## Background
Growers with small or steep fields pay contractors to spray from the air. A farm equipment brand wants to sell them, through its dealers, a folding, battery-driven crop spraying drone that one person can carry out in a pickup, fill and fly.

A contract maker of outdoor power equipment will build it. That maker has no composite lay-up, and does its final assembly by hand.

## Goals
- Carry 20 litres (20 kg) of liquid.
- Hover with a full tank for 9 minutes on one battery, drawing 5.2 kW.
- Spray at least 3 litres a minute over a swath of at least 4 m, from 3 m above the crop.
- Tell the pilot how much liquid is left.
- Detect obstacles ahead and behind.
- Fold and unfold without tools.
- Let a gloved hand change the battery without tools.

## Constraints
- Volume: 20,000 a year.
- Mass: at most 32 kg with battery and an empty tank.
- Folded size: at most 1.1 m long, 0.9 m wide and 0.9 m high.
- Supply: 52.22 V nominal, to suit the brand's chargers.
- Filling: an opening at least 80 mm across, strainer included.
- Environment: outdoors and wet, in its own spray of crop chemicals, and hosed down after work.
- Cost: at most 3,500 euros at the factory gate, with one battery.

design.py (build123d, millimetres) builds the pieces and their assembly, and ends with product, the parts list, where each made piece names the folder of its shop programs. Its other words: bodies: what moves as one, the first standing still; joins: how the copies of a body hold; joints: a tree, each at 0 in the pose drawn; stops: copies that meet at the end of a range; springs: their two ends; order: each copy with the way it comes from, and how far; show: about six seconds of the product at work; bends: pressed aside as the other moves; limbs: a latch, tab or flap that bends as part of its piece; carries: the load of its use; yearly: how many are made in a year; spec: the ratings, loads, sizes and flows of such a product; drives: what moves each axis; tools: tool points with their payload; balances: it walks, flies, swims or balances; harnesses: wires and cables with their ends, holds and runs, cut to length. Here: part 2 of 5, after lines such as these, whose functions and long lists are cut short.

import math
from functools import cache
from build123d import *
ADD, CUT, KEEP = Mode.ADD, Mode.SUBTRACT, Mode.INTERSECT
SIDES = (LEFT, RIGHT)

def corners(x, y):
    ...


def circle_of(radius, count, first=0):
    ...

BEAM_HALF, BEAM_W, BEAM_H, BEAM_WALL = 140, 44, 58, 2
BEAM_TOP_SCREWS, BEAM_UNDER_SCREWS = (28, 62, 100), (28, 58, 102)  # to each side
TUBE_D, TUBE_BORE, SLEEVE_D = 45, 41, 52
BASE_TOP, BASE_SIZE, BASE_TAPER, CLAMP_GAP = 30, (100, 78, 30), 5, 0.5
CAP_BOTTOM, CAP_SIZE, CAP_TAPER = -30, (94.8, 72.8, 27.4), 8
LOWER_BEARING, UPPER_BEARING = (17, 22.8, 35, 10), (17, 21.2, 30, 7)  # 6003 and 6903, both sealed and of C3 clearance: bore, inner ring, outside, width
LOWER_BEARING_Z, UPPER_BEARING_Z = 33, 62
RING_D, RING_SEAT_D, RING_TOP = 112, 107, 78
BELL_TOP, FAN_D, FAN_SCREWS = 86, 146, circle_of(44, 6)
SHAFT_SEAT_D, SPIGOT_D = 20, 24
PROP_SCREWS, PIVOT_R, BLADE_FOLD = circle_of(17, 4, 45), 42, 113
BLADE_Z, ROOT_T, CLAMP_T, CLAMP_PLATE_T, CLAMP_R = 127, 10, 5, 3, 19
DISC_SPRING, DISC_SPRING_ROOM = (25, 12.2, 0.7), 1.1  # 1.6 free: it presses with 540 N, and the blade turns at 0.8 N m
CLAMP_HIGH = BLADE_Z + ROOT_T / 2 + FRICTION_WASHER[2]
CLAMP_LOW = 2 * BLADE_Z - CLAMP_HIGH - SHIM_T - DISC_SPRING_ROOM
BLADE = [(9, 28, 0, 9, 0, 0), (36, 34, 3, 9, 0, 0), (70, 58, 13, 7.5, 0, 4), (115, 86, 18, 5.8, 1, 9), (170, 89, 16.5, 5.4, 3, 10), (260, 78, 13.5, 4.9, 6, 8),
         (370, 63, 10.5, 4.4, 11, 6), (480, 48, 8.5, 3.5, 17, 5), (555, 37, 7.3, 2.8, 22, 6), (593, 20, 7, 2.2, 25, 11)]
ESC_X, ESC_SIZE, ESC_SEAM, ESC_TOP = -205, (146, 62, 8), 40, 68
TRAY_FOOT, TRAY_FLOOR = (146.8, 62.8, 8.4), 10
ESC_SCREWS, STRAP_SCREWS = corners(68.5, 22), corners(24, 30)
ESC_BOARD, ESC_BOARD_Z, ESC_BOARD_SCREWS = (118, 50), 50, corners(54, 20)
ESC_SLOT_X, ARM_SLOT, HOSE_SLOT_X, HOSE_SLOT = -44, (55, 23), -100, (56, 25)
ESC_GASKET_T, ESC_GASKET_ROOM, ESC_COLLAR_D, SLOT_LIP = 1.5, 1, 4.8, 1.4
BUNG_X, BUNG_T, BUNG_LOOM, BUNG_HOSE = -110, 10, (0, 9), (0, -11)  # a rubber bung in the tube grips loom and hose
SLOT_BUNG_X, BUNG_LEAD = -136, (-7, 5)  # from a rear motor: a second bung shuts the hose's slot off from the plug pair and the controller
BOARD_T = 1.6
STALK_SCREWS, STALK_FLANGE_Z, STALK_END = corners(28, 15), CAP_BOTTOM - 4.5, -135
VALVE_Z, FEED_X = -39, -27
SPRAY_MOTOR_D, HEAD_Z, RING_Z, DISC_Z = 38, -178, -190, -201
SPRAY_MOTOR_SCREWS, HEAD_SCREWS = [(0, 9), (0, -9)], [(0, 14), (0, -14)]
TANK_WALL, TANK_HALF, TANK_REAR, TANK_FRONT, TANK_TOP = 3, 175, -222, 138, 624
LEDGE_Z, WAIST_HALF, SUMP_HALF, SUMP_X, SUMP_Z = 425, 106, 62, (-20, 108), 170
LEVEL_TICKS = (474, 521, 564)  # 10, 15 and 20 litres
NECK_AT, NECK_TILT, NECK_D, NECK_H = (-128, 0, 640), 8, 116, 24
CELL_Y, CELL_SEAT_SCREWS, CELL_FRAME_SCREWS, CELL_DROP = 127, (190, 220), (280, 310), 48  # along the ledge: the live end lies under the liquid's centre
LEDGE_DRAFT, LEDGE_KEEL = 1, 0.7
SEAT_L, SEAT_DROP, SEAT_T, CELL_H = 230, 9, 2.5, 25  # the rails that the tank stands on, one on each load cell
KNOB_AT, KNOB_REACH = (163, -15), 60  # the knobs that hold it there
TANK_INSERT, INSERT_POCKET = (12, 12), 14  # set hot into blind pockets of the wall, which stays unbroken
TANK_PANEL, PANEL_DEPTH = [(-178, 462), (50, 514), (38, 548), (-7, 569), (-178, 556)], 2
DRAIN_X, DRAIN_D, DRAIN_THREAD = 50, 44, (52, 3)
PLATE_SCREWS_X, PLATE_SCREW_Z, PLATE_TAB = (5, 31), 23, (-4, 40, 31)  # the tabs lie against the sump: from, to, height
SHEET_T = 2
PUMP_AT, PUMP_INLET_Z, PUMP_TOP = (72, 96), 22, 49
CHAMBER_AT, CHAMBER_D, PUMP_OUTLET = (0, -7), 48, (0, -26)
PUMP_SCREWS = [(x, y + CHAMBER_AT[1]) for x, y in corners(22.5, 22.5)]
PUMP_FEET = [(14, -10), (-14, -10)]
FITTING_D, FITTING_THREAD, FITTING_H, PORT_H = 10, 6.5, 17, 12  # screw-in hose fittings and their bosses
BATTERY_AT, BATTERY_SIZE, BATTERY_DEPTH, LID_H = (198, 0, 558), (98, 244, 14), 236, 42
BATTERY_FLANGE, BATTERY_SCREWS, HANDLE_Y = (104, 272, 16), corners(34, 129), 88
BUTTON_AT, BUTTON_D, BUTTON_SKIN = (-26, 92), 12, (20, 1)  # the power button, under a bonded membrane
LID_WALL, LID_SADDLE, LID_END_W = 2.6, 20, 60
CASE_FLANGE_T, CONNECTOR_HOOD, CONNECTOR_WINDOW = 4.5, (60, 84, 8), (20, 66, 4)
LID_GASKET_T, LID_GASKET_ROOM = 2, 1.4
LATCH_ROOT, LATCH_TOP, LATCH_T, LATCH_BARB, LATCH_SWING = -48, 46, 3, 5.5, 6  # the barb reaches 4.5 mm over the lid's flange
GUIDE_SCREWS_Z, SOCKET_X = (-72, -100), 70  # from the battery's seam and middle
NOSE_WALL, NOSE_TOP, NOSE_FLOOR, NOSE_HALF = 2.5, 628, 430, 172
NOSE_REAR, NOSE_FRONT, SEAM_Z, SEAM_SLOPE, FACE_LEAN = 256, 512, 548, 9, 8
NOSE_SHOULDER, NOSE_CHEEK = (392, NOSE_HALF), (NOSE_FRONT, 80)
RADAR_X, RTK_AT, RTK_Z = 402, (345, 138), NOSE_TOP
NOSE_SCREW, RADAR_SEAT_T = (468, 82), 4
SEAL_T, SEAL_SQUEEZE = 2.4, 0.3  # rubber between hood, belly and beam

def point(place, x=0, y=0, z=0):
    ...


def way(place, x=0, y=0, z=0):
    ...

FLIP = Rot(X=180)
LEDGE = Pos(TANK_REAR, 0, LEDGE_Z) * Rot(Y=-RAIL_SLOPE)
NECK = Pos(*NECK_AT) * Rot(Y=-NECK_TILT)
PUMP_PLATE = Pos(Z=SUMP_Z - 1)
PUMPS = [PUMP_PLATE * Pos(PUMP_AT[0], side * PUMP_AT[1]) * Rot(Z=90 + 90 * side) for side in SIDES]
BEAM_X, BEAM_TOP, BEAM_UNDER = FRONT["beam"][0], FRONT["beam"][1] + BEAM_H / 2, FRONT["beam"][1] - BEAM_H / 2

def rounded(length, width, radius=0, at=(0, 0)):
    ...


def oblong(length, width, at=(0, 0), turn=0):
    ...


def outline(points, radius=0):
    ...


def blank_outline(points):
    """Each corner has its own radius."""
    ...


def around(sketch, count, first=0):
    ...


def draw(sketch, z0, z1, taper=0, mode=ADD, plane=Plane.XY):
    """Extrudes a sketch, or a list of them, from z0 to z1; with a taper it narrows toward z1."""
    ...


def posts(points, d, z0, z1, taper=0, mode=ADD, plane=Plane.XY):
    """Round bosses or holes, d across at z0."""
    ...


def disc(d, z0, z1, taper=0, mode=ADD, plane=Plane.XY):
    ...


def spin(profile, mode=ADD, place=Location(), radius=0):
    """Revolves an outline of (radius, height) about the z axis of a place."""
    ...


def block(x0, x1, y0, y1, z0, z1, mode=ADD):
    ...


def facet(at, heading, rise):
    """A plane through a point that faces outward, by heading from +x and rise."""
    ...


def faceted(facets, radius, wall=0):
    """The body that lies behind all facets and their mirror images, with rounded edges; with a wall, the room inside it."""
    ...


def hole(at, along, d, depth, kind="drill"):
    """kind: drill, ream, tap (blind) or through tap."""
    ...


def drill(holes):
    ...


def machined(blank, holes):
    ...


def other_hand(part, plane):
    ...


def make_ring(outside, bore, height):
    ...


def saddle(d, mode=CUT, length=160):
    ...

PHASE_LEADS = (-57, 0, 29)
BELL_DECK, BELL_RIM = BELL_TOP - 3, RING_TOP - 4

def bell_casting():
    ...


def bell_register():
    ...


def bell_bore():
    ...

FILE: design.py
def bell_holes():
    return [hole((*at, BELL_TOP), (0, 0, -1), d, depth, "through tap") for d, depth, ring in ((5, 12.5, PROP_SCREWS), (3, 6.5, FAN_SCREWS)) for at in ring]


def make_bell():
    with BuildPart() as bell:
        add(bell_casting())
        split(bisect_by=Plane.XY.offset(BELL_TOP), keep=Keep.BOTTOM)
        spin([*bell_register(), (RING_D / 2 + 1, BELL_RIM)], CUT)
        spin([(0, BELL_RIM), *bell_bore(), (0, BELL_TOP + 1)], CUT)
        drill(bell_holes())
    return bell.part


SHAFT_FOOT, SHAFT_TOP, SHAFT_TAP = LOWER_BEARING_Z + 0.3, BELL_TOP + 4, 13


def shaft_profile():
    """Journal, press seat in the bell, and the head that centres the propeller."""
    journal, seat, head, shoulder = LOWER_BEARING[0] / 2 + 0.004, SHAFT_SEAT_D / 2 + 0.03, SPIGOT_D / 2 - 0.03, UPPER_BEARING_Z + UPPER_BEARING[3]
    return [(journal - 0.5, SHAFT_FOOT), (journal, SHAFT_FOOT + 1), (journal, shoulder), (seat - 0.3, shoulder), (seat, shoulder + 1), (seat, BELL_TOP), (head, BELL_TOP), (head, SHAFT_TOP)]


def make_rotor_shaft():
    with BuildPart() as shaft:
        spin([(0, SHAFT_FOOT), *shaft_profile(), (0, SHAFT_TOP)])
        chamfer(shaft.edges().sort_by(Axis.Z)[-1], 0.5)
        drill([hole((0, 0, SHAFT_FOOT), (0, 0, 1), 6, SHAFT_TAP, "tap")])
    return shaft.part


SPACER = (21, 17.2, UPPER_BEARING_Z - LOWER_BEARING_Z - LOWER_BEARING[3])


def make_bearing_spacer():
    return make_ring(*SPACER)


def make_fan():
    rim = FAN_D / 2
    with BuildPart() as vane:
        draw(outline([(30, BELL_TOP), (30, BELL_DECK + 0.5), (57, BELL_DECK + 0.5), (58, 72), (rim - 3, 72), (rim - 1, BELL_TOP)]), -2, 2, plane=Plane.XZ)
        draw(rounded(60, 1.7, at=(50, 0)), BELL_TOP, 71, 0.7, KEEP)
    with BuildPart() as fan:
        spin([(26, BELL_TOP), (rim - 2.4, BELL_TOP), (rim - 2, 79), (rim, 79), (rim - 0.3, BELL_TOP + 1), (rim - 1.5, BELL_TOP + 2.2), (26.1, BELL_TOP + 2.2)])
        with PolarLocations(0, 24, 7.5):
            add(vane.part)
        posts(FAN_SCREWS, 3.4, BELL_TOP, BELL_TOP + 3, mode=CUT)
    return fan.part


# Propeller

def clamp_outline():
    with BuildSketch() as shape:
        SlotCenterToCenter(2 * PIVOT_R, 2 * CLAMP_R)
    return shape.sketch


BLADE_BOLTS = [(PIVOT_R, 0), (-PIVOT_R, 0)]


def prop_hub_casting():
    under = CLAMP_LOW - CLAMP_T
    with BuildPart() as hub:
        draw(clamp_outline(), under, CLAMP_LOW, 2)
        for end in (BELL_TOP, CLAMP_HIGH):
            disc(31, under, end, 1)
            posts(PROP_SCREWS, 12, under, end, 1)
        for end in (BELL_TOP, CLAMP_HIGH):
            posts(PROP_SCREWS, 5.2, end, (BELL_TOP + CLAMP_HIGH) / 2, 1, CUT)
        for side in SIDES:  # gussets under the ears
            with BuildPart():
                draw(outline([(side * 13, under), (side * 32, under), (side * 13, under - 16)]), -3, 3, plane=Plane.XZ)
                draw(rounded(80, 4.4), under, under - 17, 2, KEEP)
        spin([(0, BELL_TOP), (11.7, BELL_TOP), (11.1, under), (11.6, CLAMP_HIGH), (0, CLAMP_HIGH)], CUT)
    return hub.part


def prop_hub_holes():
    return [hole((0, 0, BELL_TOP), (0, 0, 1), SPIGOT_D, 8, "ream"), *[hole((*at, CLAMP_HIGH), (0, 0, -1), 5.5, CLAMP_HIGH - BELL_TOP + 1) for at in PROP_SCREWS],
            *[hole((*at, CLAMP_LOW), (0, 0, -1), 8.2, CLAMP_T + 1) for at in BLADE_BOLTS]]


def make_propeller_hub():
    return machined(prop_hub_casting(), prop_hub_holes())


def make_clamp_plate():
    with BuildPart() as plate:
        draw(clamp_outline(), 0, CLAMP_PLATE_T)
        posts(PROP_SCREWS, 5.5, 0, CLAMP_PLATE_T, mode=CUT)
        posts(BLADE_BOLTS, 8.2, 0, CLAMP_PLATE_T, mode=CUT)
    return plate.part


def make_disc_spring():
    (outside, bore, thick), top = DISC_SPRING, DISC_SPRING_ROOM + 0.1
    with BuildPart() as spring:
        spin([(bore / 2, -0.1), (outside / 2, top - thick), (outside / 2, top), (bore / 2, thick - 0.1)])
    return spring.part


def blade_point(station, share, face=0):
    """On a section, at a share of the chord from the leading edge: its upper face (1), camber line (0) or lower face (-1)."""
    x, chord, pitch, thickness, rise, sweep_back = station
    s = min(max(share, 0), 1)
    camber = 0.03 * min(pitch / 7, 1) * chord * 4 * s * (1 - s)
    half = (thickness / 2 - 0.2) * 2.33 * math.sqrt(s) * (1 - s) ** 0.75 + 0.45 * s
    return point(Pos(x, -sweep_back, rise) * Rot(X=pitch), 0, chord * (0.5 - share), camber + face * half)


BLADE_SHARES = (0.015, 0.07, 0.2, 0.4, 0.6, 0.8, 1)
GROOVES = {11: (1.8, 0.5), 36: (2, 0.45), 70: (5, 0.43), 106: (5, 0.42)}  # three under the shank, by distance from the pivot: width, the middle one's share of the chord
EYE_BLEND = ((50, 25, 0), (18.5, 20, ROOT_T / 2))  # the eye's faces run out into the shank without a step: reach, width, height
SHANK_RIB, SHANK_SKIN, EYE_POCKETS, EYE_POCKET_D = 5.2, 4, circle_of(12, 10), 4.4


def station_at(x):
    inner, outer = next(pair for pair in zip(BLADE, BLADE[1:]) if pair[1][0] >= x)
    return [a + (b - a) * (x - inner[0]) / (outer[0] - inner[0]) for a, b in zip(inner, outer)]


def shank_groove(k):
    """Narrow where the shank bends most; it runs on into a round pocket of the eye."""
    sections = []
    for x, (width, middle) in GROOVES.items():
        station = station_at(x)
        shares = [middle + (k * (SHANK_RIB + width) - side * width / 2) / station[1] for side in SIDES]
        (_, y0, z0), (_, y1, z1) = (blade_point(station, share, 1) - (0, 0, SHANK_SKIN) for share in shares)
        draft = 3 * ((x == min(GROOVES)) - (x == max(GROOVES)))
        sections.append(Pos(X=x) * Rot(Y=draft) * (Plane.YZ * outline([(y0 + 0.4, z0 - 12), (y0, z0), (y1, z1), (y1 - 0.4, z1 - 12)])))
    with BuildPart() as groove:
        loft(sections, ruled=True)
    return groove.part


@cache
def make_anticlockwise_blade():
    sections = []
    for station in BLADE:
        with BuildLine() as section:
            edge = Spline(*[blade_point(station, s, 1) for s in BLADE_SHARES[::-1]], blade_point(station, 0), *[blade_point(station, s, -1) for s in BLADE_SHARES])
            Line(edge @ 1, edge @ 0)
        sections.append(Face(section.wire()))
    with BuildPart() as blade:
        loft(sections)
        for up in SIDES:
            disc(36, 0, up * ROOT_T / 2, 1.5)
            loft([Pos(Z=up * z) * rounded(reach, width, at=(reach / 2, 0)) for reach, width, z in EYE_BLEND])
        add([shank_groove(k) for k in (-1, 0, 1)], mode=CUT)  # cored from below
        posts(EYE_POCKETS, EYE_POCKET_D, -ROOT_T / 2, ROOT_T / 2 - SHANK_SKIN, 1.5, CUT)
        disc(12.2, -ROOT_T, ROOT_T, mode=CUT)
    return blade.part


def make_clockwise_blade():
    return other_hand(make_anticlockwise_blade(), Plane.XZ)


# Speed controller

def lead_notch():
    """The phase leads' way out of the tray."""
    with BuildPart() as notch:
        draw(rounded(16, 24, at=(ESC_SIZE[0] / 2, 0)), ESC_SEAM, 25.5, 3)
    return notch.part


def make_controller_tray():
    length, width, radius = ESC_SIZE
    with BuildPart() as tray:
        draw(rounded(*TRAY_FOOT), TRAY_FLOOR, ESC_SEAM - ESC_GASKET_ROOM, 0.75)
        posts(ESC_SCREWS, ESC_COLLAR_D, ESC_SEAM - ESC_GASKET_ROOM, ESC_SEAM, 2)
        with BuildPart(mode=CUT):
            draw(rounded(length - 4.4, width - 4.4, radius - 2.2), ESC_SEAM, TRAY_FLOOR + 2.2, 1)
            saddle(TUBE_D + 4.4)
            posts(ESC_SCREWS, 7, TRAY_FLOOR, ESC_SEAM, 0.6, CUT)
        for end in (CLAMP_GAP, 16):
            posts(STRAP_SCREWS, 9.4, TRAY_FLOOR, end, 1)
        posts(ESC_SCREWS, 4.2, TRAY_FLOOR, ESC_SEAM - 14, 1, CUT)
        saddle(TUBE_D)
        draw(oblong(*[size - 0.3 for size in ARM_SLOT], (ESC_SLOT_X, 0)), TUBE_D / 2, 15, 1)  # this lip covers the edge of the tube's slot
        saddle(TUBE_BORE - 2)
        draw(oblong(*[size - 0.3 - 2 * SLOT_LIP for size in ARM_SLOT], (ESC_SLOT_X, 0)), 26, 15, 1, CUT)
        add(lead_notch(), mode=CUT)
        posts(ESC_SCREWS, 2.4, ESC_SEAM, ESC_SEAM - 12, 0.5, CUT)
        posts(STRAP_SCREWS, 3.5, CLAMP_GAP, 13.5, 0.5, CUT)
    return tray.part


def make_controller_strap():
    with BuildPart() as strap:
        saddle(TUBE_D + 5, ADD)
        block(-70, 70, -40, 40, -4, 0)
        draw(outline([(-66, -26), (-36, -26), (-30, -36), (30, -36), (36, -26), (66, -26), (66, 26), (36, 26), (30, 36), (-30, 36), (-36, 26), (-66, 26)]), -CLAMP_GAP, -27, 1, KEEP)
        saddle(TUBE_D)
        posts(STRAP_SCREWS, 4.7, 0, -4, 0.7, CUT)
    return strap.part


ESC_CEILING = ESC_BOARD_Z + BOARD_T + 3.9


def controller_casting():
    length, width = ESC_BOARD[0] + 9, ESC_BOARD[1] + 9
    with BuildPart() as housing:
        draw(rounded(*ESC_SIZE), ESC_SEAM, ESC_SEAM + 3, 2)
        draw(rounded(length, width, 6), ESC_SEAM, ESC_CEILING + 2.2, 2)
        draw([oblong(92, 2.6, (0, 8 * k)) for k in range(-3, 4)], ESC_CEILING + 2, ESC_TOP, 2.5)
        draw(rounded(length - 4.4, width - 4.4, 4), ESC_SEAM, ESC_CEILING, 2.5, CUT)
        posts(ESC_BOARD_SCREWS, 7.4, ESC_CEILING, ESC_BOARD_Z + BOARD_T, 3)
        posts(ESC_BOARD_SCREWS, 7.4, ESC_CEILING, ESC_CEILING + 7, 3)
    return housing.part


def controller_holes():
    return [*[hole((*at, ESC_BOARD_Z + BOARD_T), (0, 0, 1), 3, 6, "tap") for at in ESC_BOARD_SCREWS], *[hole((*at, ESC_SEAM), (0, 0, 1), 3.4, 3.5) for at in ESC_SCREWS]]


def make_controller_housing():
    return machined(controller_casting(), controller_holes())


ESC_GASKET_HOLE = (ESC_BOARD[0] + 5, ESC_BOARD[1] + 5, 4)


def make_controller_gasket():
    with BuildPart() as gasket:
        draw(rounded(*ESC_SIZE), 0, ESC_GASKET_T)
        draw(rounded(*ESC_GASKET_HOLE), 0, ESC_GASKET_T, mode=CUT)
        posts(ESC_SCREWS, ESC_COLLAR_D + 0.2, 0, ESC_GASKET_T, mode=CUT)
    return gasket.part


def bare_board(length, width, holes):
    with BuildPart() as board:
        draw(rounded(length, width, 3), 0, BOARD_T)
        for d, points in holes.items():
            posts(points, d, 0, BOARD_T, mode=CUT)
    return board.part


PHASE_X, PHASES_Y, SUPPLY_AT = 27, {"U": 14, "V": 0, "W": -14}, (-13, 6)  # sockets for bullet plugs, which lie along the underside of the board


def make_controller_board():
    return bare_board(*ESC_BOARD, {3.2: ESC_BOARD_SCREWS})


THERMAL_PAD, TRANSISTORS_X = (11, 40, 2), (13, 41)  # squeezed by a quarter on both rows of transistors


def make_thermal_pad():
    with BuildPart() as pad:
        draw(rounded(*THERMAL_PAD[:2], 2), 0, THERMAL_PAD[2])
    return pad.part


LEAD_COVER, LEAD_SEAL_T = (-136, -68), 6
LEAD_SEAL = [(13.5, 16.4, 0.5), (11.9, 39.3, 2), (-11.9, 39.3, 2), (-13.5, 16.4, 0.5), (-5, 20.6, 8), (5, 20.6, 8)]  # pressed onto the tube
LEAD_SEAL_SLOT = (19.5, 6.5)


def make_lead_cover():
    """A hood over the phase leads, bedded in sealant astride the tube and against the tray."""
    with BuildPart() as cover:
        draw(outline([(-17, 5), (-13.5, 41), (13.5, 41), (17, 5)], 4), *LEAD_COVER, plane=Plane.YZ)
        disc(TUBE_D + 4, *LEAD_COVER, plane=Plane.YZ)
        draw(outline([(-15, 4), (-11.6, 39), (11.6, 39), (15, 4)], 2), *LEAD_COVER, mode=CUT, plane=Plane.YZ)
        saddle(TUBE_D + 0.1, length=300)
        draw(rounded(LEAD_COVER[1] - LEAD_COVER[0], 60, at=(sum(LEAD_COVER) / 2, 0)), 8, 44, 1, KEEP)
        split(bisect_by=facet((ESC_X + TRAY_FOOT[0] / 2, 0, TRAY_FLOOR), 0, 0.75))
    return cover.part


def make_lead_seal():
    """Foam that shuts the cover's mouth round the three leads."""
    with BuildPart() as seal:
        draw(blank_outline(LEAD_SEAL), 0, LEAD_SEAL_T)
        draw(oblong(*LEAD_SEAL_SLOT, (0, PHASE_LEADS[2])), 0, LEAD_SEAL_T, mode=CUT)
    return seal.part


BUNG_D, BUNG_HOLES = TUBE_BORE + 0.8, {"front": [(10.5, BUNG_LOOM)], "rear": [(11.5, BUNG_LOOM), (10, BUNG_HOSE)], "slot": [(5, BUNG_LEAD), (10, BUNG_HOSE)]}


def bung(holes):
    """Slit to each hole, it is closed round the loom and drawn into the tube with it; the slits are not drawn"""
    with BuildPart() as plug:
        disc(BUNG_D, 0, BUNG_T)
        for d, at in holes:
            posts([at], d, 0, BUNG_T, mode=CUT)
    return plug.part


def make_front_bung():
    return bung(BUNG_HOLES["front"])


def make_rear_bung():
    return bung(BUNG_HOLES["rear"])


def make_slot_bung():
    return bung(BUNG_HOLES["slot"])


# Atomizer

def hose_union(mouth, out):
    """A barbed tail for 10 x 8 hose, in the union nut that squeezes the hose onto it."""
    place = Plane(mouth, z_dir=out).location
    spin([(0, -13), (7, -13), (7, -0.8), (6.2, 0), (5.1, 0), (5.1, -9), (4.1, -9), (4.1, -4.5), (4.5, -4.5), (3.8, 0), (0, 0)], place=place)


def make_hose_fitting():
    with BuildPart() as fitting:
        disc(FITTING_D, -FITTING_THREAD, 0)
        draw(hexagon(13), 0, FITTING_H - 13)
        hose_union((0, 0, FITTING_H), (0, 0, 1))
        disc(6, -FITTING_THREAD, FITTING_H, mode=CUT)
    return fitting.part


def port_holes(at):
    return [hole(at, (0, 0, -1), FITTING_D, FITTING_THREAD + 2, "tap")]


def valve_notch():
    with BuildPart() as notch:
        draw(outline([(-10, CAP_BOTTOM + 12), (-8.6, VALVE_Z - 9), (8.6, VALVE_Z - 9), (10, CAP_BOTTOM + 12)], 3), -40, 40, plane=Plane.YZ)
    return notch.part


def make_stalk():
    with BuildPart() as stalk:
        draw(rounded(70, 44, 9), CAP_BOTTOM, STALK_FLANGE_Z, 2)
        disc(42, CAP_BOTTOM, STALK_END, 2.2)
        disc(37, CAP_BOTTOM, STALK_END + 3, 2.2, CUT)
        add(valve_notch(), mode=CUT)
        posts(STALK_SCREWS, 4, CAP_BOTTOM, STALK_FLANGE_Z, 0.6, CUT)
        posts(SPRAY_MOTOR_SCREWS, 3.4, STALK_END, STALK_END + 3, mode=CUT)
    return stalk.part


VALVE_IN, VALVE_OUT, VALVE_LEAD, HEAD_PORT = (-51, 0, VALVE_Z), (FEED_X - 1, 0, -64), (-40, -5.5, -50), (FEED_X, 0, HEAD_Z + PORT_H)
SPRAY_MOTOR_LEAD = (-22, -12, STALK_END - 1)


def make_valve():
    """Drawn open; without current its plunger shuts the passage"""
    with BuildPart() as valve:
        draw(outline([(-9.4, CAP_BOTTOM), (-8.6, VALVE_Z - 9), (8.6, VALVE_Z - 9), (9.4, CAP_BOTTOM)], 3), -40, 46, plane=Plane.YZ)
        disc(36.6, CAP_BOTTOM, CAP_BOTTOM - 3)  # spigot in the stalk
        draw(rounded(24, 17, 6, (34, 0)), VALVE_Z - 2, VALVE_Z - 56)  # coil
        block(VALVE_LEAD[0], VALVE_LEAD[0] + 5, -8.5, -2.5, VALVE_Z - 5, VALVE_LEAD[2] - 3)  # lead boot
        hose_union(VALVE_IN, (-1, 0, 0))
        posts([VALVE_OUT[:2]], 12.6, VALVE_Z, VALVE_Z - 13)
        hose_union(VALVE_OUT, (0, 0, -1))
        posts([VALVE_IN[1:]], 6, VALVE_IN[0], VALVE_OUT[0], mode=CUT, plane=Plane.YZ)
        posts([VALVE_OUT[:2]], 6.4, VALVE_Z + 4, VALVE_OUT[2], mode=CUT)
    return valve.part


def make_atomizer_motor():
    with BuildPart() as motor:
        disc(SPRAY_MOTOR_D, STALK_END, HEAD_Z)
        chamfer(motor.edges().filter_by(GeomType.CIRCLE), 1.5)
        draw(oblong(16, 8, (-18.5, -10), 29), SPRAY_MOTOR_LEAD[2], STALK_END - 12)  # lead boot
        disc(30, STALK_END - 9, HEAD_Z + 9, mode=CUT)
        disc(6, STALK_END - 9, HEAD_Z, mode=CUT)
        posts(SPRAY_MOTOR_SCREWS, 3, STALK_END, STALK_END - 7, mode=CUT)
        posts(HEAD_SCREWS, 3, HEAD_Z, HEAD_Z + 8, mode=CUT)
    return motor.part


DISC_FLAT = 1.5


def make_atomizer_rotor():
    with BuildPart() as rotor:
        disc(29, STALK_END - 10, HEAD_Z + 10)
        disc(6, HEAD_Z + 10, DISC_Z + 5)
        disc(4, DISC_Z + 5, DISC_Z - 8)
        block(DISC_FLAT, 3, -3, 3, DISC_Z + 5, DISC_Z - 8, CUT)
    return rotor.part


def head_moulding():
    with BuildPart() as head:
        spin([(3.4, HEAD_Z), (33, HEAD_Z), (34.5, HEAD_Z - 1.5), (35, RING_Z + 1.6), (35, RING_Z), (33, RING_Z), (32.6, HEAD_Z - 2), (5.2, HEAD_Z - 2), (4.8, RING_Z - 4), (3.2, RING_Z - 4)])
        posts([HEAD_PORT[:2]], 14.9, HEAD_Z - 2, HEAD_PORT[2], 0.6)
        posts([HEAD_PORT[:2]], 8.6, HEAD_Z - 2, HEAD_PORT[2], 0.5, CUT)
        posts(HEAD_SCREWS, 3.4, HEAD_Z, HEAD_Z - 2, mode=CUT)
    return head.part


def make_spray_head():
    return machined(head_moulding(), port_holes(HEAD_PORT))


def make_tooth_ring():
    """The floor of the liquid chamber, with its spout and the standing teeth of the second stage"""
    with BuildPart() as ring:
        spin([(8, RING_Z), (31.2, RING_Z), (31.4, RING_Z + 2), (32.7, RING_Z + 2), (32.9, RING_Z), (35, RING_Z), (35, RING_Z - 2), (9.7, RING_Z - 2), (9.5, RING_Z - 6), (7.8, RING_Z - 6)])
        posts(circle_of(33, 30), 2.6, RING_Z - 2, DISC_Z, 1.5)
        posts(HEAD_SCREWS, 7, RING_Z, HEAD_Z - 2, 1)
        posts(HEAD_SCREWS, 3.6, HEAD_Z - 2, RING_Z - 2, 0.5, CUT)
    return ring.part


def make_spray_disc():
    with BuildPart() as wheel:
        spin([(0, DISC_Z - 2), (14, DISC_Z - 2), (30, DISC_Z + 0.5), (30, DISC_Z + 2), (14, DISC_Z), (4.4, DISC_Z), (4.2, DISC_Z + 5), (0, DISC_Z + 5)])
        draw(around(rounded(11, 1.4, at=(23.5, 0)), 18), DISC_Z + 0.5, DISC_Z + 6, 1)
        with BuildPart(mode=CUT):
            disc(4.1, DISC_Z - 2, DISC_Z + 5)
            block(DISC_FLAT + 0.05, 3, -3, 3, DISC_Z - 2, DISC_Z + 5, CUT)
    return wheel.part


# Tank and pumps

LUG_Z, LUG_OUT, CAP_LUG_W = 11, 2.5, 20  # the cap locks in an eighth of a turn


def neck_lug(stop):
    """The cap's lug rides in under the ramp, which squeezes the gasket, and two of the four end in a stop."""
    half, top = CAP_LUG_W / 2, LUG_Z + 2.6
    end = [(-half - 0.1, LUG_Z), (-half - 0.1, LUG_Z - 2.5), (-half - 2.3, LUG_Z - 2.5)] if stop else [(-half - 2.3, LUG_Z)]
    with BuildPart() as lug:
        draw(outline([(half + 6, top), (half + 6, LUG_Z + 1.2), (half - 3, LUG_Z), *end, (-half - 2.3, top)]), NECK_D / 2 - 2.7, NECK_D, plane=Plane.YZ)
        disc(NECK_D + 2 * LUG_OUT, 0, NECK_H, mode=KEEP)
    return lug.part


def tank_body(wall=0):
    """The tank's outside, or with a wall the room in it. It parts on y = 0."""
    shoulder = TANK_TOP - 52
    upper = [facet((TANK_REAR, 0, 0), 179, 0), facet((TANK_REAR + 1.3, 75, 0), 175, 0), facet((0, TANK_HALF, 0), 90, 0), facet((0, TANK_HALF, shoulder), 90, 12),
             facet((TANK_FRONT, 0, 0), 1, 0), facet((TANK_FRONT - 48, TANK_HALF, 0), 38, 0), facet((0, 0, TANK_TOP), 90, 86), Plane(LEDGE * Rot(X=180 + LEDGE_DRAFT) * Pos(Z=LEDGE_KEEL))]
    waist = [facet((-100, 0, 0), 178, 0), facet((SUMP_X[1] + 4, 0, 0), 2, 0), facet((0, WAIST_HALF, 0), 90, 0), facet((0, 0, 560), 0, 90), facet((0, 0, 215), 0, -90),
             facet((0, WAIST_HALF, 335), 90, -38), facet((-100, 0, 350), 178, -40)]
    sump = [facet((SUMP_X[0], 0, 0), 178, 0), facet((SUMP_X[1], 0, 0), 2, 0), facet((0, SUMP_HALF, 0), 90, 0), facet((0, 0, 400), 0, 90), facet((0, 0, SUMP_Z), 90, -89)]
    ridge = [facet((-38, 0, TANK_TOP), 175, 10), facet((0, 42, TANK_TOP), 90, 25), facet((-34, 0, 666), 10, 72), facet((100, 0, TANK_TOP), 4, 45), facet((0, 0, 580), 0, -90)]
    heel = [facet((TANK_REAR + 8, 0, LEDGE_Z), 178, -5), facet((TANK_REAR + 44, 0, LEDGE_Z), 3, -40), facet((0, 36, LEDGE_Z), 90, -20), facet((0, 0, LEDGE_Z - 9), 90, -88), facet((0, 0, 470), 0, 90)]
    with BuildPart() as body:
        add(faceted(upper, 20, wall))
        neck = NECK_D / 2 - wall
        filler = spin([(0, -40), (neck + 22 - wall / 8, -40), (neck, -wall / 4), (neck, NECK_H + wall), (0, NECK_H + wall)], Mode.PRIVATE, NECK)
        for lobe in (faceted(waist, 20, wall), faceted(sump, 8, wall), filler, faceted(ridge, 12, wall), faceted(heel, 8, wall)):
            add(lobe)
            fillet(body.edges(Select.NEW), 3 + wall)
        for side in SIDES:
            draw(offset(outline(TANK_PANEL, 15), 2 + 0.2 * wall, mode=Mode.PRIVATE), side * (TANK_HALF - wall), side * (TANK_HALF - wall - PANEL_DEPTH), 68, CUT, Plane.XZ)
        with BuildPart(mode=Mode.PRIVATE) as pocket:
            disc(TANK_INSERT[0] + 2 * wall, 0, -INSERT_POCKET - wall)
            fillet(pocket.edges().sort_by(Axis.Z)[0], 4 + wall)
            if wall:
                disc(TANK_INSERT[0] + 2 * wall + 3, 0.7 - wall, -wall - 1, 45)  # the melt fills the corner
        add([place * pocket.part for place in TANK_INSERTS], mode=CUT)
        if not wall:
            add([NECK * Rot(Z=90 * k) * neck_lug(stop=k % 2) for k in range(4)])
            draw([rounded(60, 2, at=(0, z)) for z in LEVEL_TICKS], TANK_REAR - 1, TANK_REAR + 0.3, mode=CUT, plane=Plane.YZ)
    return body.part


TANK_INSERTS = [*[LEDGE * Pos(KNOB_AT[0], side * WAIST_HALF, KNOB_AT[1]) * Rot(X=-90 * side) for side in SIDES],
                *[PUMP_PLATE * Pos(x, side * SUMP_HALF, PLATE_SCREW_Z - SHEET_T) * Rot(X=-90 * side) for side in SIDES for x in PLATE_SCREWS_X]]
SEATS = [LEDGE * Pos(sum(CELL_SEAT_SCREWS) / 2) * Rot(Z=90 - 90 * side) for side in SIDES]
DRAIN = Pos(DRAIN_X, 0, SUMP_Z) * FLIP
GROMMETS = [pump * Pos(0, PUMP_AT[1] - SUMP_HALF, PUMP_INLET_Z) * Rot(X=-90) for pump in PUMPS]


def tank_holes():
    return [hole(DRAIN.position, (0, 0, 1), DRAIN_D, 5), *[hole(at.position, way(at, z=1), 20, 5) for at in GROMMETS]]


def make_tank():
    with BuildPart() as tank:
        add(tank_body())
        add(tank_body(TANK_WALL), mode=CUT)
        drill(tank_holes())
    return tank.part


CAP_CEILING, CAP_D, STRAINER_Z = NECK_H + 3.6, 140, NECK_H + 0.1
TAB_AT = 42  # where the pull tab is fixed on the cap


def cap_windows():
    """Through these the mould reaches the tops of the cap's lugs."""
    with BuildPart() as windows:
        draw(around(rounded(8, CAP_LUG_W + 1, at=(NECK_D / 2 + 3.9, 0)), 4), CAP_CEILING + 3, LUG_Z, 1.5)
    return windows.part


def make_tank_cap():
    top, skirt, under, seat = CAP_CEILING + 3, NECK_D / 2 + LUG_OUT + 0.7, LUG_Z - 3, GASKET[1] / 2 + 0.8
    with BuildPart() as cap:
        spin([(6, CAP_CEILING), (skirt - 0.2, CAP_CEILING), (skirt, under), (CAP_D / 2, under), (CAP_D / 2 - 0.1, LUG_Z), (skirt + 3, LUG_Z), (skirt + 2.6, top - 2), (skirt + 1, top), (6, top)])
        draw(around(oblong(7, 3, (CAP_D / 2 - 4, 0)), 12, 15), LUG_Z, top - 3, 1)
        draw(around(rounded(4, CAP_LUG_W, at=(NECK_D / 2 + 2.5, 0)), 4), LUG_Z, under, 1)
        add(cap_windows(), mode=CUT)
        spin([(seat - 1.7, CAP_CEILING), (seat, CAP_CEILING), (seat - 0.2, CAP_CEILING - 6), (seat - 1.5, CAP_CEILING - 6)])  # the gasket is stretched over it
        posts([(TAB_AT, 0)], 8, CAP_CEILING, CAP_CEILING - 7, 1)
        posts([(TAB_AT, 0)], 2.9, top, top - 8, 0.5, CUT)
    return cap.part


def make_pull_tab():
    with BuildPart() as tab:
        draw(rounded(24, 46, 8), 0, 16, 4)
        draw(rounded(16.8, 38.8, 4.4), 16, 2.5, 1, CUT)
        disc(3.9, 0, 2.5, mode=CUT)
    return tab.part


GASKET = (NECK_D + 2, NECK_D - 14, 5)  # closed-cell EPDM, squeezed 28% on the neck's rim outside the strainer


def make_cap_gasket():
    return make_ring(*GASKET)


def make_vent():
    """Its umbrella lets air in and no liquid out; drawn as an open bore"""
    with BuildPart() as vent:
        spin([(1.5, -6), (6, -6), (7, -3), (6, -3), (6, 0), (14, 0), (13, 5), (1.5, 6)])
    return vent.part


def make_filler_strainer():
    """Wall and floor are wire mesh, drawn closed"""
    with BuildPart() as basket:
        spin([(0, -70), (45, -70), (54.5, 0), (NECK_D / 2 - 1.8, 0), (NECK_D / 2 - 1.8, 0.4), (54, 0.4), (44.5, -69.5), (0, -69.5)])
    return basket.part


def make_tank_insert():
    """Its knurl and grooves stand 0.2 mm into the wall, and are drawn plain"""
    d, depth = TANK_INSERT
    with BuildPart() as insert:
        disc(d, 0, -depth)
        fillet(insert.edges().sort_by(Axis.Z)[0], 1)
        disc(5, 0, 1.5 - depth, mode=CUT)
    return insert.part

def seat_section():
    """Across the left rail: a seat at the ledge's draft, a land for the load cell's screws, and a leg beside the tank's waist."""
    def seat(y, below=0):
        return y, y * math.tan(math.radians(LEDGE_DRAFT)) - LEDGE_KEEL - below

    inner, outer, foot = WAIST_HALF + SEAT_T, CELL_Y + 10, KNOB_AT[1] - 7
    return [(WAIST_HALF, foot), (inner, foot), (inner, -3.6), seat(inner + 2.5, SEAT_T), seat(CELL_Y - 5, SEAT_T), (CELL_Y - 5, -SEAT_DROP), (CELL_Y + 5, -SEAT_DROP), seat(CELL_Y + 5, SEAT_T),
            seat(outer, SEAT_T), seat(outer), seat(WAIST_HALF + 4), (WAIST_HALF, -2.6)]


def seat_holes():
    """Alike at both ends, so that one rail serves both sides."""
    middle = sum(CELL_SEAT_SCREWS) / 2
    return [*[hole((u - middle, CELL_Y, -SEAT_DROP), (0, 0, 1), 5, SEAT_DROP + 2, "through tap") for u in CELL_SEAT_SCREWS],
            *[hole((side * (KNOB_AT[0] - middle), WAIST_HALF, KNOB_AT[1]), (0, 1, 0), 6, SEAT_T + 1) for side in SIDES]]


def make_seat_rail():
    with BuildPart() as rail:
        draw(outline(seat_section()), -SEAT_L / 2, SEAT_L / 2, plane=Plane.YZ)
        drill(seat_holes())
    return rail.part


def make_tank_knob():
    with BuildPart() as knob:
        spin([(0, -12), (2, -12), (2.5, -11.5), (2.5, 0), (4.5, 0), (4.5, KNOB_REACH), (10, KNOB_REACH), (10, KNOB_REACH + 9), (9, KNOB_REACH + 10), (0, KNOB_REACH + 10)])
        posts(circle_of(11, 10), 4, KNOB_REACH, KNOB_REACH + 10, mode=CUT)
    return knob.part


DRAIN_FLANGE, DRAIN_H = (62, 3), 16


def make_drain_neck():
    """Spin-welded under the sump, whose floor its flange takes the shape of. Two fingers reach the outlet strainers through it."""
    with BuildPart() as neck:
        disc(DRAIN_FLANGE[0], -1, DRAIN_FLANGE[1])
        draw(outline([(-40, -0.7), (0, 0), (40, -0.7), (40, -2), (-40, -2)]), -40, 40, mode=CUT, plane=Plane.YZ)
        disc(DRAIN_THREAD[0], 0, DRAIN_H)
        disc(DRAIN_D, -1, DRAIN_H, mode=CUT)
    return neck.part


def make_drain_cap():
    """Its seal is drawn as part of it"""
    d = DRAIN_THREAD[0]
    with BuildPart() as cap:
        disc(d + 6, DRAIN_FLANGE[1] + 1, DRAIN_H + 4)
        posts(circle_of(d / 2 + 3, 12), 4, DRAIN_FLANGE[1] + 1, DRAIN_H + 3)
        disc(d, 0, DRAIN_H, mode=CUT)
    return cap.part


def make_grommet():
    with BuildPart() as grommet:
        spin([(7.5, -3), (12, -3), (12, 0), (10, 0), (10, TANK_WALL + 0.5), (10.6, TANK_WALL + 0.5), (9, 7), (7.4, 7)])
    return grommet.part


def make_outlet_strainer():
    """Its slit collar springs into the pump's inlet and grips with a barb."""
    with BuildPart() as thimble:
        spin([(5.4, 2), (5.8, 2), (6.2, 3.5), (5.9, 3.5), (5.9, 10), (7, 10), (7, 40), (0, 40), (0, 39.4), (6.4, 39.4), (6.4, 10.6), (5.4, 10.6)])
        draw(around(rounded(3, 0.5, at=(6, 0)), 4), 2, 9.5, mode=CUT)
        for z in (16, 25, 34):
            posts([(0, z)], 7, -8, 8, mode=CUT, plane=Plane.YZ)  # these windows are covered with mesh
    return thimble.part


CELL_LEAD = (CELL_FRAME_SCREWS[0] - 5, 0, -CELL_DROP - 9)


def make_load_cell():
    """The live end carries a seat rail, and the fixed end is screwed to the side frame. Bar and mounting block are drawn as one"""
    start, end, half = CELL_SEAT_SCREWS[0] - 10, CELL_FRAME_SCREWS[1] + 10, BEAM_HALF - CELL_Y
    top, under = -SEAT_DROP - 3, -SEAT_DROP - CELL_H
    with BuildPart() as cell:
        block(start, end, -10, 10, under, top)
        block(start, start + 50, -10, 10, top, -SEAT_DROP)
        block(end - 50, end, -half, half, -CELL_DROP - 9, under)
        draw(oblong(26, 15, ((start + end) / 2, (top + under) / 2)), -11, 11, mode=CUT, plane=Plane.XZ)
        posts([(u, 0) for u in CELL_SEAT_SCREWS], 5.5, under, 0, mode=CUT)
        posts([(u, -CELL_DROP) for u in CELL_FRAME_SCREWS], 5, -half, half, mode=CUT, plane=Plane.XZ)
    return cell.part


LEVEL_SENSOR_X = SUMP_X[0] - 12
PLATE_BEND = SHEET_T + 1


def plate_outline(tab_end):
    """With its corners' radii; the tabs run out to tab_end."""
    start, end, _ = PLATE_TAB
    left = [(100, 118, 6), (end + 6, 118, 6), (end + 6, 54, 2), (end, 54, 2), (end, tab_end, 0), (start, tab_end, 0), (start, 52, 4), (-42, 16, 6)]
    return [*left, *[(x, -y, radius) for x, y, radius in left[::-1]]]


def plate_holes():
    feet = [point(pump, *foot) for pump in PUMPS for foot in PUMP_FEET]
    return [(DRAIN_FLANGE[0] + 4, (DRAIN_X, 0)), *[(4.5, (at.X, at.Y)) for at in feet], (4.5, (LEVEL_SENSOR_X, 0))]


def flat_plate(points, holes):
    with BuildPart() as plate:
        draw(outline(points, 6), 0, SHEET_T)
        for d, at in holes:
            posts([at], d, 0, SHEET_T, mode=CUT)
    return plate.part


def make_pump_plate():
    start, end, height = PLATE_TAB
    with BuildPart() as plate:
        draw(rounded(2 * (SUMP_HALF + SHEET_T), 100, PLATE_BEND + SHEET_T, (0, 50)), start, end, plane=Plane.YZ)
        draw(rounded(2 * SUMP_HALF, 100, PLATE_BEND, (0, 50 + SHEET_T)), start, end, mode=CUT, plane=Plane.YZ)
        split(bisect_by=Plane.XY.offset(height), keep=Keep.BOTTOM)
        draw(blank_outline(plate_outline(SUMP_HALF - PLATE_BEND)), 0, SHEET_T)
        posts([(x, PLATE_SCREW_Z) for x in PLATE_SCREWS_X], 5.5, -70, 70, mode=CUT, plane=Plane.XZ)
        for d, at in plate_holes():
            posts([at], d, 0, SHEET_T, mode=CUT)
    return plate.part


def make_level_sensor():
    with BuildPart() as sensor:
        draw(rounded(23, 26, 3), 0, 30)
        disc(4, 0, 9, mode=CUT)
    return sensor.part


SPIGOT_FROM, SPIGOT_TO = 17.6, 44


def pump_inlet():
    with BuildPart() as way_in:
        posts([(PUMP_INLET_Z, 0)], 12, SPIGOT_TO, -5, 0.5, plane=Plane.ZX)
    return way_in.part


def make_pump_casing():
    floor, r = PUMP_TOP - 19, CHAMBER_D / 2
    with BuildPart() as casing:
        spin([(0, floor - 2.5), (r + 2.2, floor - 2.5), (r + 2.5, PUMP_TOP - 4), (r + 4.9, PUMP_TOP - 4), (r + 5, PUMP_TOP), (0, PUMP_TOP)], place=Pos(*CHAMBER_AT))
        posts(PUMP_SCREWS, 9, PUMP_TOP, PUMP_TOP - 4, 1)
        posts(PUMP_FEET, 8.4, floor - 1, 0, 0.6)
        with BuildPart():  # inlet elbow
            draw(outline([(PUMP_INLET_Z - 9, -8.2), (PUMP_INLET_Z - 9, 8.2), (PUMP_TOP + 20, 9), (PUMP_TOP + 20, -9)], 8), -10, SPIGOT_FROM, plane=Plane.ZX)
            draw(rounded(30, SPIGOT_FROM + 8.4, at=(0, SPIGOT_FROM / 2 - 4.2)), PUMP_TOP - 2, 0, 0.6, KEEP)
        posts([(PUMP_INLET_Z, 0)], 16.2, SPIGOT_FROM - 2, SPIGOT_TO, 0.5, plane=Plane.ZX)
        spin([(0, floor), (r - 0.3, floor), (r, PUMP_TOP - 1.2), (r + 2.1, PUMP_TOP - 1.2), (r + 2.1, PUMP_TOP), (0, PUMP_TOP)], CUT, Pos(*CHAMBER_AT))
        add(pump_inlet(), mode=CUT)
        disc(10, floor, PUMP_INLET_Z, 1, CUT)
        posts(PUMP_SCREWS, 3.5, PUMP_TOP, PUMP_TOP - 4, 0.7, CUT)
        posts(PUMP_FEET, 3.6, 0, floor - 2.2, 0.5, CUT)
    return casing.part


BARRIER_TOP = PUMP_TOP + 2
PUMP_PORT = (*PUMP_OUTLET, BARRIER_TOP + PORT_H)


def barrier_moulding():
    r = CHAMBER_D / 2
    with BuildPart() as barrier:
        posts([CHAMBER_AT], 2 * r + 10, PUMP_TOP, BARRIER_TOP, 1)
        posts(PUMP_SCREWS, 9, PUMP_TOP, BARRIER_TOP, 1)
        spin([(r - 1.6, PUMP_TOP), (r - 1.5, PUMP_TOP - 2.5), (r - 0.4, PUMP_TOP - 2.5), (r - 0.1, PUMP_TOP - 2), (r - 0.05, PUMP_TOP)], place=Pos(*CHAMBER_AT))
        disc(8.4, BARRIER_TOP, BARRIER_TOP + 6, 1)
        posts([PUMP_OUTLET], 17, BARRIER_TOP, PUMP_PORT[2], 0.6)
        posts([PUMP_OUTLET], 8.6, PUMP_PORT[2], BARRIER_TOP, 0.5, CUT)
        posts([PUMP_OUTLET], 6.4, PUMP_TOP, BARRIER_TOP, mode=CUT)
        add(make_pump_spindle(), mode=CUT)
        posts(PUMP_SCREWS, 3.4, PUMP_TOP, BARRIER_TOP, mode=CUT)
    return barrier.part


def make_pump_barrier():
    return machined(barrier_moulding(), port_holes(PUMP_PORT))


IMPELLER_TOP, IMPELLER_MAGNET = PUMP_TOP - 0.5, (25, 10, 4)
IMPELLER_BUSH, THRUST_WASHER, END_PLAY, PUMP_CLIP = (10, 4.06, 10), (9, 4.1, 1.5), 0.2, (6, 3.8, 0.4)
THRUST_Z = IMPELLER_TOP - IMPELLER_BUSH[2] - END_PLAY - THRUST_WASHER[2]


def make_pump_seal():
    with BuildPart() as seal:
        Torus(CHAMBER_D / 2 + 0.75, 0.75)
    return seal.part


def make_impeller_magnet():
    return make_ring(*IMPELLER_MAGNET)


def make_impeller_bush():
    """Its ends are the thrust faces; the impeller is moulded into its groove."""
    (outside, bore, length), top = IMPELLER_BUSH, IMPELLER_TOP
    with BuildPart() as bush:
        disc(outside, top - length, top)
        disc(bore, top - length, top, mode=CUT)
        spin([(outside / 2 - 0.8, top - 7), (outside, top - 7), (outside, top - 5), (outside / 2 - 0.8, top - 5)], CUT)
    return bush.part


def make_impeller():
    outside, bore, height = IMPELLER_MAGNET
    back = IMPELLER_TOP - height - 2
    with BuildPart() as impeller:
        disc(30, IMPELLER_TOP, back, 1)
        disc(IMPELLER_BUSH[0] + 4, back, back - 3, 1)
        draw(around(oblong(9.2, 2, (10.1, 0)), 6), back, back - 11.5, 1)
        spin([(bore / 2, IMPELLER_TOP), (outside / 2, IMPELLER_TOP), (outside / 2, IMPELLER_TOP - height), (bore / 2, IMPELLER_TOP - height)], CUT)
        add(make_impeller_bush(), mode=CUT)
        disc(IMPELLER_BUSH[1] + 1, IMPELLER_TOP, back - 3, mode=CUT)
    return impeller.part


def make_pump_spindle():
    """The magnets draw the impeller's bush up against its collar, and the liquid pushes it down on the thrust washer; the barrier is moulded into the upper groove."""
    under, top, groove = THRUST_Z - 2.4, BARRIER_TOP + 4, PUMP_CLIP[1] / 2
    with BuildPart() as spindle:
        spin([(0, under), (1.6, under), (2, under + 0.6), (2, IMPELLER_TOP), (4, IMPELLER_TOP), (4, PUMP_TOP + 0.5), (2, PUMP_TOP + 0.5),
              (2, top - 3), (1.5, top - 2.5), (1.5, top - 1.5), (2, top - 1), (2, top), (0, top)])
        spin([(groove, THRUST_Z - 0.5), (3, THRUST_Z - 0.5), (3, THRUST_Z), (groove, THRUST_Z)], CUT)
    return spindle.part


def make_pump_clip():
    with BuildPart() as clip:
        add(make_ring(*PUMP_CLIP))
        block(0, PUMP_CLIP[0], -0.3, 0.3, 0, 1, CUT)
    return clip.part


PUMP_MOTOR_TOP, DRIVE_MAGNET_Z = BARRIER_TOP + 56, BARRIER_TOP + 0.6
PUMP_LEAD = (0, -10, PUMP_MOTOR_TOP)


def make_pump_motor():
    with BuildPart() as motor:
        draw(rounded(54, 54, 6, CHAMBER_AT), BARRIER_TOP, BARRIER_TOP + 5)
        draw(oblong(40, 18, (0, PUMP_OUTLET[1] - 11), 90), BARRIER_TOP, BARRIER_TOP + 5, mode=CUT)
        disc(32, BARRIER_TOP, PUMP_MOTOR_TOP)
        spin([(0, BARRIER_TOP), (14, BARRIER_TOP), (14, BARRIER_TOP + 10), (2.5, BARRIER_TOP + 10), (2.5, BARRIER_TOP + 16), (13, BARRIER_TOP + 16), (13, PUMP_MOTOR_TOP - 12), (0, PUMP_MOTOR_TOP - 12)], CUT)
        posts(PUMP_SCREWS, 3, BARRIER_TOP, BARRIER_TOP + 5, mode=CUT)
    return motor.part


def make_pump_rotor():
    seat = DRIVE_MAGNET_Z + IMPELLER_MAGNET[2]
    with BuildPart() as rotor:
        spin([(5, seat), (12.55, seat), (12.55, seat - 2), (13.4, seat - 2), (13.4, BARRIER_TOP + 9), (2.5, BARRIER_TOP + 9), (2.5, BARRIER_TOP + 17), (12.5, BARRIER_TOP + 17), (12.5, PUMP_MOTOR_TOP - 13),
              (0, PUMP_MOTOR_TOP - 13), (0, BARRIER_TOP + 7), (5, BARRIER_TOP + 7)])
    return rotor.part


METER_IN, METER_OUT, METER_LEAD, METER_FRONT = (58, 22, -36), (58, 46, 0), (40, 35, 21), 76  # from the rear beam's middle


def make_flow_meter():
    with BuildPart() as meter:
        draw(rounded(METER_FRONT - BEAM_W / 2, 70, 5, ((METER_FRONT + BEAM_W / 2) / 2, 0)), -24, BEAM_H / 2 + 3)
        draw(rounded(46, 70, 5, (15, 0)), BEAM_H / 2, BEAM_H / 2 + 3)
        for side in SIDES:
            hose_union((METER_IN[0], side * METER_IN[1], METER_IN[2]), (0, 0, -1))
            hose_union((METER_OUT[0], side * METER_OUT[1], METER_OUT[2]), (0, side, 0))
            posts([(METER_IN[0], side * METER_IN[1])], 6.4, METER_IN[2], 4, mode=CUT)
            posts([(METER_OUT[2], METER_OUT[0])], 6, side * METER_IN[1], side * METER_OUT[1], mode=CUT, plane=Plane.ZX)
            posts([(0, side * BEAM_TOP_SCREWS[0])], 4.5, BEAM_H / 2, BEAM_H / 2 + 3, mode=CUT)
    return meter.part


# Battery: about the middle of its seam

def seam_outlines(grown):
    """Of the battery's body and of its connector's hood."""
    return [rounded(length + 2 * grown, width + 2 * grown, radius + grown, at) for (length, width, radius), at in ((BATTERY_SIZE, (0, 0)), (CONNECTOR_HOOD, (SOCKET_X - 12, 0)))]


def make_battery_case():
    length, width, radius = BATTERY_SIZE
    with BuildPart() as case:
        draw(rounded(*BATTERY_SIZE), 0, -BATTERY_DEPTH, 0.6)
        fillet(case.edges().group_by(Axis.Z)[0], 6)
        for flange in (rounded(*BATTERY_FLANGE), seam_outlines(3)[1]):
            draw(flange, 0, -CASE_FLANGE_T, 2)
        posts(BATTERY_SCREWS, 7.6, -3, -12, 1)
        for x, y in corners(23.8, width / 2 + 1):  # ribs that straddle the guides
            draw(rounded(3.4, 14, at=(x, y)), -3, -120, 0.5)
        for k in range(-3, 4):  # cooling ribs
            draw(rounded(length + 5, 4.4, at=(0, 28 * k)), -3, -190, 0.5)
        with BuildPart(mode=CUT) as room:
            draw(rounded(length - 6, width - 6, radius - 3), 0, 3 - BATTERY_DEPTH, 0.6)
            fillet(room.edges().group_by(Axis.Z)[0], 3)
        for seat in seam_outlines(1):
            draw(seat, 0, -LID_GASKET_ROOM, 2, CUT)
        draw(rounded(*CONNECTOR_WINDOW, (SOCKET_X, 0)), -CASE_FLANGE_T, -LID_GASKET_ROOM, 10, CUT)
        posts(BATTERY_SCREWS, 2.9, 0, -12, 0.5, CUT)
    return case.part


def make_battery_lid():
    length, width, radius = BATTERY_SIZE
    with BuildPart() as lid:
        for flange in (rounded(*BATTERY_FLANGE), seam_outlines(3)[1]):
            draw(flange, 0, 3, 2)
        for wall, mode in ((0, ADD), (LID_WALL, CUT)):
            body, hood = seam_outlines(-wall)
            ends = [rounded(length - 2 * wall, LID_END_W - 2 * wall, radius - wall, at) for at in both_sides(0, (width - LID_END_W) / 2)]
            for sketch, height, edge in ((body, LID_SADDLE, 9), (ends[0], LID_H, 9), (ends[1], LID_H, 9), (hood, LID_H - 12, 4)):
                with BuildPart(mode=mode) as dome:
                    draw(sketch, 0, height - wall, 3)
                    fillet(dome.edges().group_by(Axis.Z)[-1], edge - wall)
        posts(BATTERY_SCREWS, 3.9, 0, 3, mode=CUT)
        posts([(0, side * HANDLE_Y) for side in SIDES], 4.6, LID_H - 3, LID_H, mode=CUT)
        posts([BUTTON_AT], BUTTON_D + 1.2, LID_H - 3, LID_H, mode=CUT)
    return lid.part


def lid_gasket_outline():
    """Corners and their radii: round the case's rim and under the connector."""
    (length, width, radius), (hood, across, corner), grown = BATTERY_SIZE, CONNECTOR_HOOD, 0.7
    x, y, neck = length / 2 + grown, width / 2 + grown, across / 2 + grown
    left = [(SOCKET_X - 12 + hood / 2 + grown, neck, corner + grown), (x, neck, 0.5), (x, y, radius + grown), (-x, y, radius + grown)]
    return [*left, *[(u, -v, r) for u, v, r in left[::-1]]]


LID_GASKET_HOLES = [(BATTERY_SIZE[0] - 6, BATTERY_SIZE[1] - 6, BATTERY_SIZE[2] - 3, (0, 0)), (*CONNECTOR_WINDOW, (SOCKET_X, 0))]


def make_lid_gasket():
    with BuildPart() as gasket:
        draw(blank_outline(lid_gasket_outline()), 0, LID_GASKET_T)
        draw([rounded(*window) for window in LID_GASKET_HOLES], 0, LID_GASKET_T, mode=CUT)
    return gasket.part


def make_button_membrane():
    with BuildPart() as membrane:
        disc(BUTTON_SKIN[0], 0, BUTTON_SKIN[1])
    return membrane.part


HANDLE_UNDER, HANDLE_BEVEL = 16, 2.5


def make_battery_handle():
    ends = [(0, side * HANDLE_Y) for side in SIDES]
    with BuildPart() as handle:
        draw(rounded(28, 2 * HANDLE_Y + 30, 10), HANDLE_UNDER + HANDLE_BEVEL, HANDLE_UNDER + 12, 3)
        fillet(handle.edges().group_by(Axis.Z)[-1], 5)
        draw(rounded(28, 2 * HANDLE_Y + 30, 10), HANDLE_UNDER + HANDLE_BEVEL, HANDLE_UNDER, 30)
        with BuildPart(mode=CUT) as room:
            draw(rounded(22, 2 * HANDLE_Y + 24, 7), HANDLE_UNDER, HANDLE_UNDER + 9, 3)
            fillet(room.edges().group_by(Axis.Z)[-1], 2)
        draw([oblong(2 * HANDLE_Y - 32, 2.4, (side * 4, 0), 90) for side in SIDES], HANDLE_UNDER + 9.5, HANDLE_UNDER - 1, 0.7)  # ribs that spread the load on the fingers
        posts(ends, 9, HANDLE_UNDER + 10, 0, 0.7)
        for at in ends:
            draw(rounded(23.5, 3, at=at), HANDLE_UNDER + 9.5, 0, 0.7)
            draw(rounded(3, 25.5, at=at), HANDLE_UNDER + 9.5, 0, 0.7)
        posts(ends, 3.6, 0, HANDLE_UNDER + 9.5, 0.5, CUT)
    return handle.part


PACK_TOP, PACK_PAD = LID_SADDLE - 5.4, (52, 110, 4)


def make_pack_pad():
    with BuildPart() as pad:
        draw(rounded(*PACK_PAD[:2], 4), 0, PACK_PAD[2])
    return pad.part


BLADE_CONTACT, CONTACT_Y, GUIDE_PIN = (14, 3), 14, (27, 6)


def make_cell_pack():
    """Fourteen pouch cells on a tray, the management board over them, and the blade receptacle"""
    floor = 3 - BATTERY_DEPTH
    with BuildPart() as pack:
        draw(rounded(80, 226, 8), floor, floor + 8)
        with Locations((0, 0, floor + 108)), GridLocations(0, 15.5, 1, 14):
            Box(78, 14.5, 204)
        draw(rounded(91.2, 237.2, 11), floor + 208, floor + 214)
        block(-30, 30, -70, 70, floor + 214, PACK_TOP)
        posts([BUTTON_AT], BUTTON_D, floor + 214, LID_H)
        block(30, SOCKET_X, -32, 32, 4, PACK_TOP)
        draw(rounded(24, 72, 4, (SOCKET_X, 0)), 0, 24, 1)
        for side in SIDES:
            draw(rounded(BLADE_CONTACT[0] + 1, BLADE_CONTACT[1], at=(SOCKET_X, side * CONTACT_Y)), 0, 17, mode=CUT)
            draw(rounded(BLADE_CONTACT[0] + 3, BLADE_CONTACT[1] + 2.4, at=(SOCKET_X, side * CONTACT_Y)), 0, 2.5, 30, CUT)
        posts(both_sides(SOCKET_X, GUIDE_PIN[0]), GUIDE_PIN[1] + 0.2, 0, 22, mode=CUT)
        posts(both_sides(SOCKET_X, GUIDE_PIN[0]), GUIDE_PIN[1] + 2.4, 0, 2.5, 30, CUT)
    return pack.part


SOCKET_LEADS, SOCKET_HALF = (14, 10), 35


def make_battery_socket():
    """On the front beam's top. Two tapered pins find the pack before the blades do; the insert that floats with them is drawn as part of the body"""
    x, seam = BATTERY_AT[0] + SOCKET_X - BEAM_X, BATTERY_AT[2] - BEAM_TOP
    seat, pins = seam - CASE_FLANGE_T - 1.5, both_sides(x, GUIDE_PIN[0])
    blades = [rounded(*BLADE_CONTACT, at=at) for at in both_sides(x, CONTACT_Y)]
    with BuildPart() as socket:
        block(x - 12, -BEAM_W / 2, -SOCKET_HALF, SOCKET_HALF, -24, seat)
        block(-BEAM_W / 2 - 8, 14, -SOCKET_HALF, SOCKET_HALF, 0, 3)
        block(-BEAM_W / 2 - 8, -BEAM_W / 2, -SOCKET_HALF, SOCKET_HALF, seat, 0)
        block(-20, 14, -20, 20, 3, 17)
        draw(blades, seat, seam + 12)
        draw(blades, seam + 12, seam + 14, 25)
        posts(pins, GUIDE_PIN[1], seat, seam + 15)
        posts(pins, GUIDE_PIN[1], seam + 15, seam + 20, 20)
        posts([(0, side * BEAM_TOP_SCREWS[0]) for side in SIDES], 4.5, 0, 3, mode=CUT)
    return socket.part


def make_battery_guide():
    """Against the side frame: x across, y up from the battery's seam, z toward the battery. Its tongue locks over the lid until a thumb pushes it outward."""
    foot = -BATTERY_DEPTH
    with BuildPart() as guide:
        draw(rounded(44, BATTERY_DEPTH - 36, 4, (0, foot / 2 - 30)), 0, 18, 1)
        draw(rounded(38, BATTERY_DEPTH - 50.6, 2, (0, foot / 2 - 25)), 18, 3, 1, CUT)
        posts([(0, z) for z in GUIDE_SCREWS_Z], 9.6, 3, 15, 1)
        draw(rounded(70, 16, 4, (0, foot - 7.74)), 0, 56, 0.5)  # ledge
        for side in SIDES:
            draw(rounded(30.5, 10.4, 2, (side * 16.7, foot - 7.74)), 0, 53, 0.5, CUT)
        draw(rounded(30, LATCH_TOP - LATCH_ROOT + 6, 4, (0, (LATCH_TOP + LATCH_ROOT - 6) / 2)), 0, LATCH_T)
        draw(outline([(3.3, LATCH_T), (3.36, LATCH_T + LATCH_BARB), (5, LATCH_T + LATCH_BARB), (24, LATCH_T)]), -12, 12, plane=Plane.YZ)  # square barb
        draw([rounded(8, 24, at=(side * 15, 14)) for side in SIDES] + [rounded(4, 20, at=(side * 4.3, 16)) for side in SIDES], LATCH_T + LATCH_BARB, LATCH_T, 1, CUT)
        draw([oblong(22, 2, (0, LATCH_TOP - y)) for y in (4, 9, 14)], LATCH_T, LATCH_T + 1, 10)
        posts([(0, z) for z in GUIDE_SCREWS_Z], 3.5, 0, 15, 0.5, CUT)
    return guide.part


# Nose: in the product's frame

CHEEK_HEADING = math.degrees(math.atan2(NOSE_CHEEK[0] - NOSE_SHOULDER[0], NOSE_SHOULDER[1] - NOSE_CHEEK[1]))
BELLY_REAR, BELLY_HALF, BELLY_STEP = 307, BEAM_HALF - 2, 350
LOOM_GATE, GATE_SIZE, LOOM_D = (BEAM_UNDER_SCREWS[2], BEAM_UNDER - 13.5), (28, 25), 14.5  # where the looms enter the belly
RIM_DROP = SEAL_T - SEAL_SQUEEZE


def seam_height(x):
    return SEAM_Z + (NOSE_FRONT - x) * math.tan(math.radians(SEAM_SLOPE))


def on_seam(x, y):
    return x, y, seam_height(x)


def both_sides(x, y):
    return [(x, y), (x, -y)]


@cache
def hood_body(wall=0):
    facets = [facet(on_seam(NOSE_REAR, 0), 180, 4), facet((NOSE_REAR, 0, NOSE_TOP - 20), 180, 50), facet(on_seam(*NOSE_SHOULDER), 90, 6), facet((0, NOSE_HALF - 3, NOSE_TOP - 36), 90, 48),
              facet(on_seam(*NOSE_CHEEK), CHEEK_HEADING, 8), facet((NOSE_CHEEK[0] - 6, NOSE_CHEEK[1], SEAM_Z + 31), CHEEK_HEADING, 40), facet(on_seam(NOSE_FRONT, 0), 0, 10),
              facet((NOSE_FRONT - 6, 0, SEAM_Z + 31), 0, 40), facet((0, 0, NOSE_TOP), 0, 90), facet((0, 0, SEAM_Z - 30), 0, -90)]
    with BuildPart() as body:
        add(faceted(facets, 5, wall))
        posts(both_sides(*RTK_AT), 60 - 2 * wall, SEAM_Z, RTK_Z - wall, 2)
        draw(rounded(80 + 2 * wall, 100 + 2 * wall, 8 + wall, (NOSE_REAR - 2, 0)), NOSE_TOP + 1, SEAM_Z - 40, 2, CUT)  # the battery's connector drops past here
    return body.part


WELL_FLOOR = seam_height(NOSE_SCREW[0]) + 2
HOOD_WELLS = [(both_sides(BEAM_X, BEAM_TOP_SCREWS[2]), BEAM_TOP), (both_sides(*NOSE_SCREW), WELL_FLOOR)]
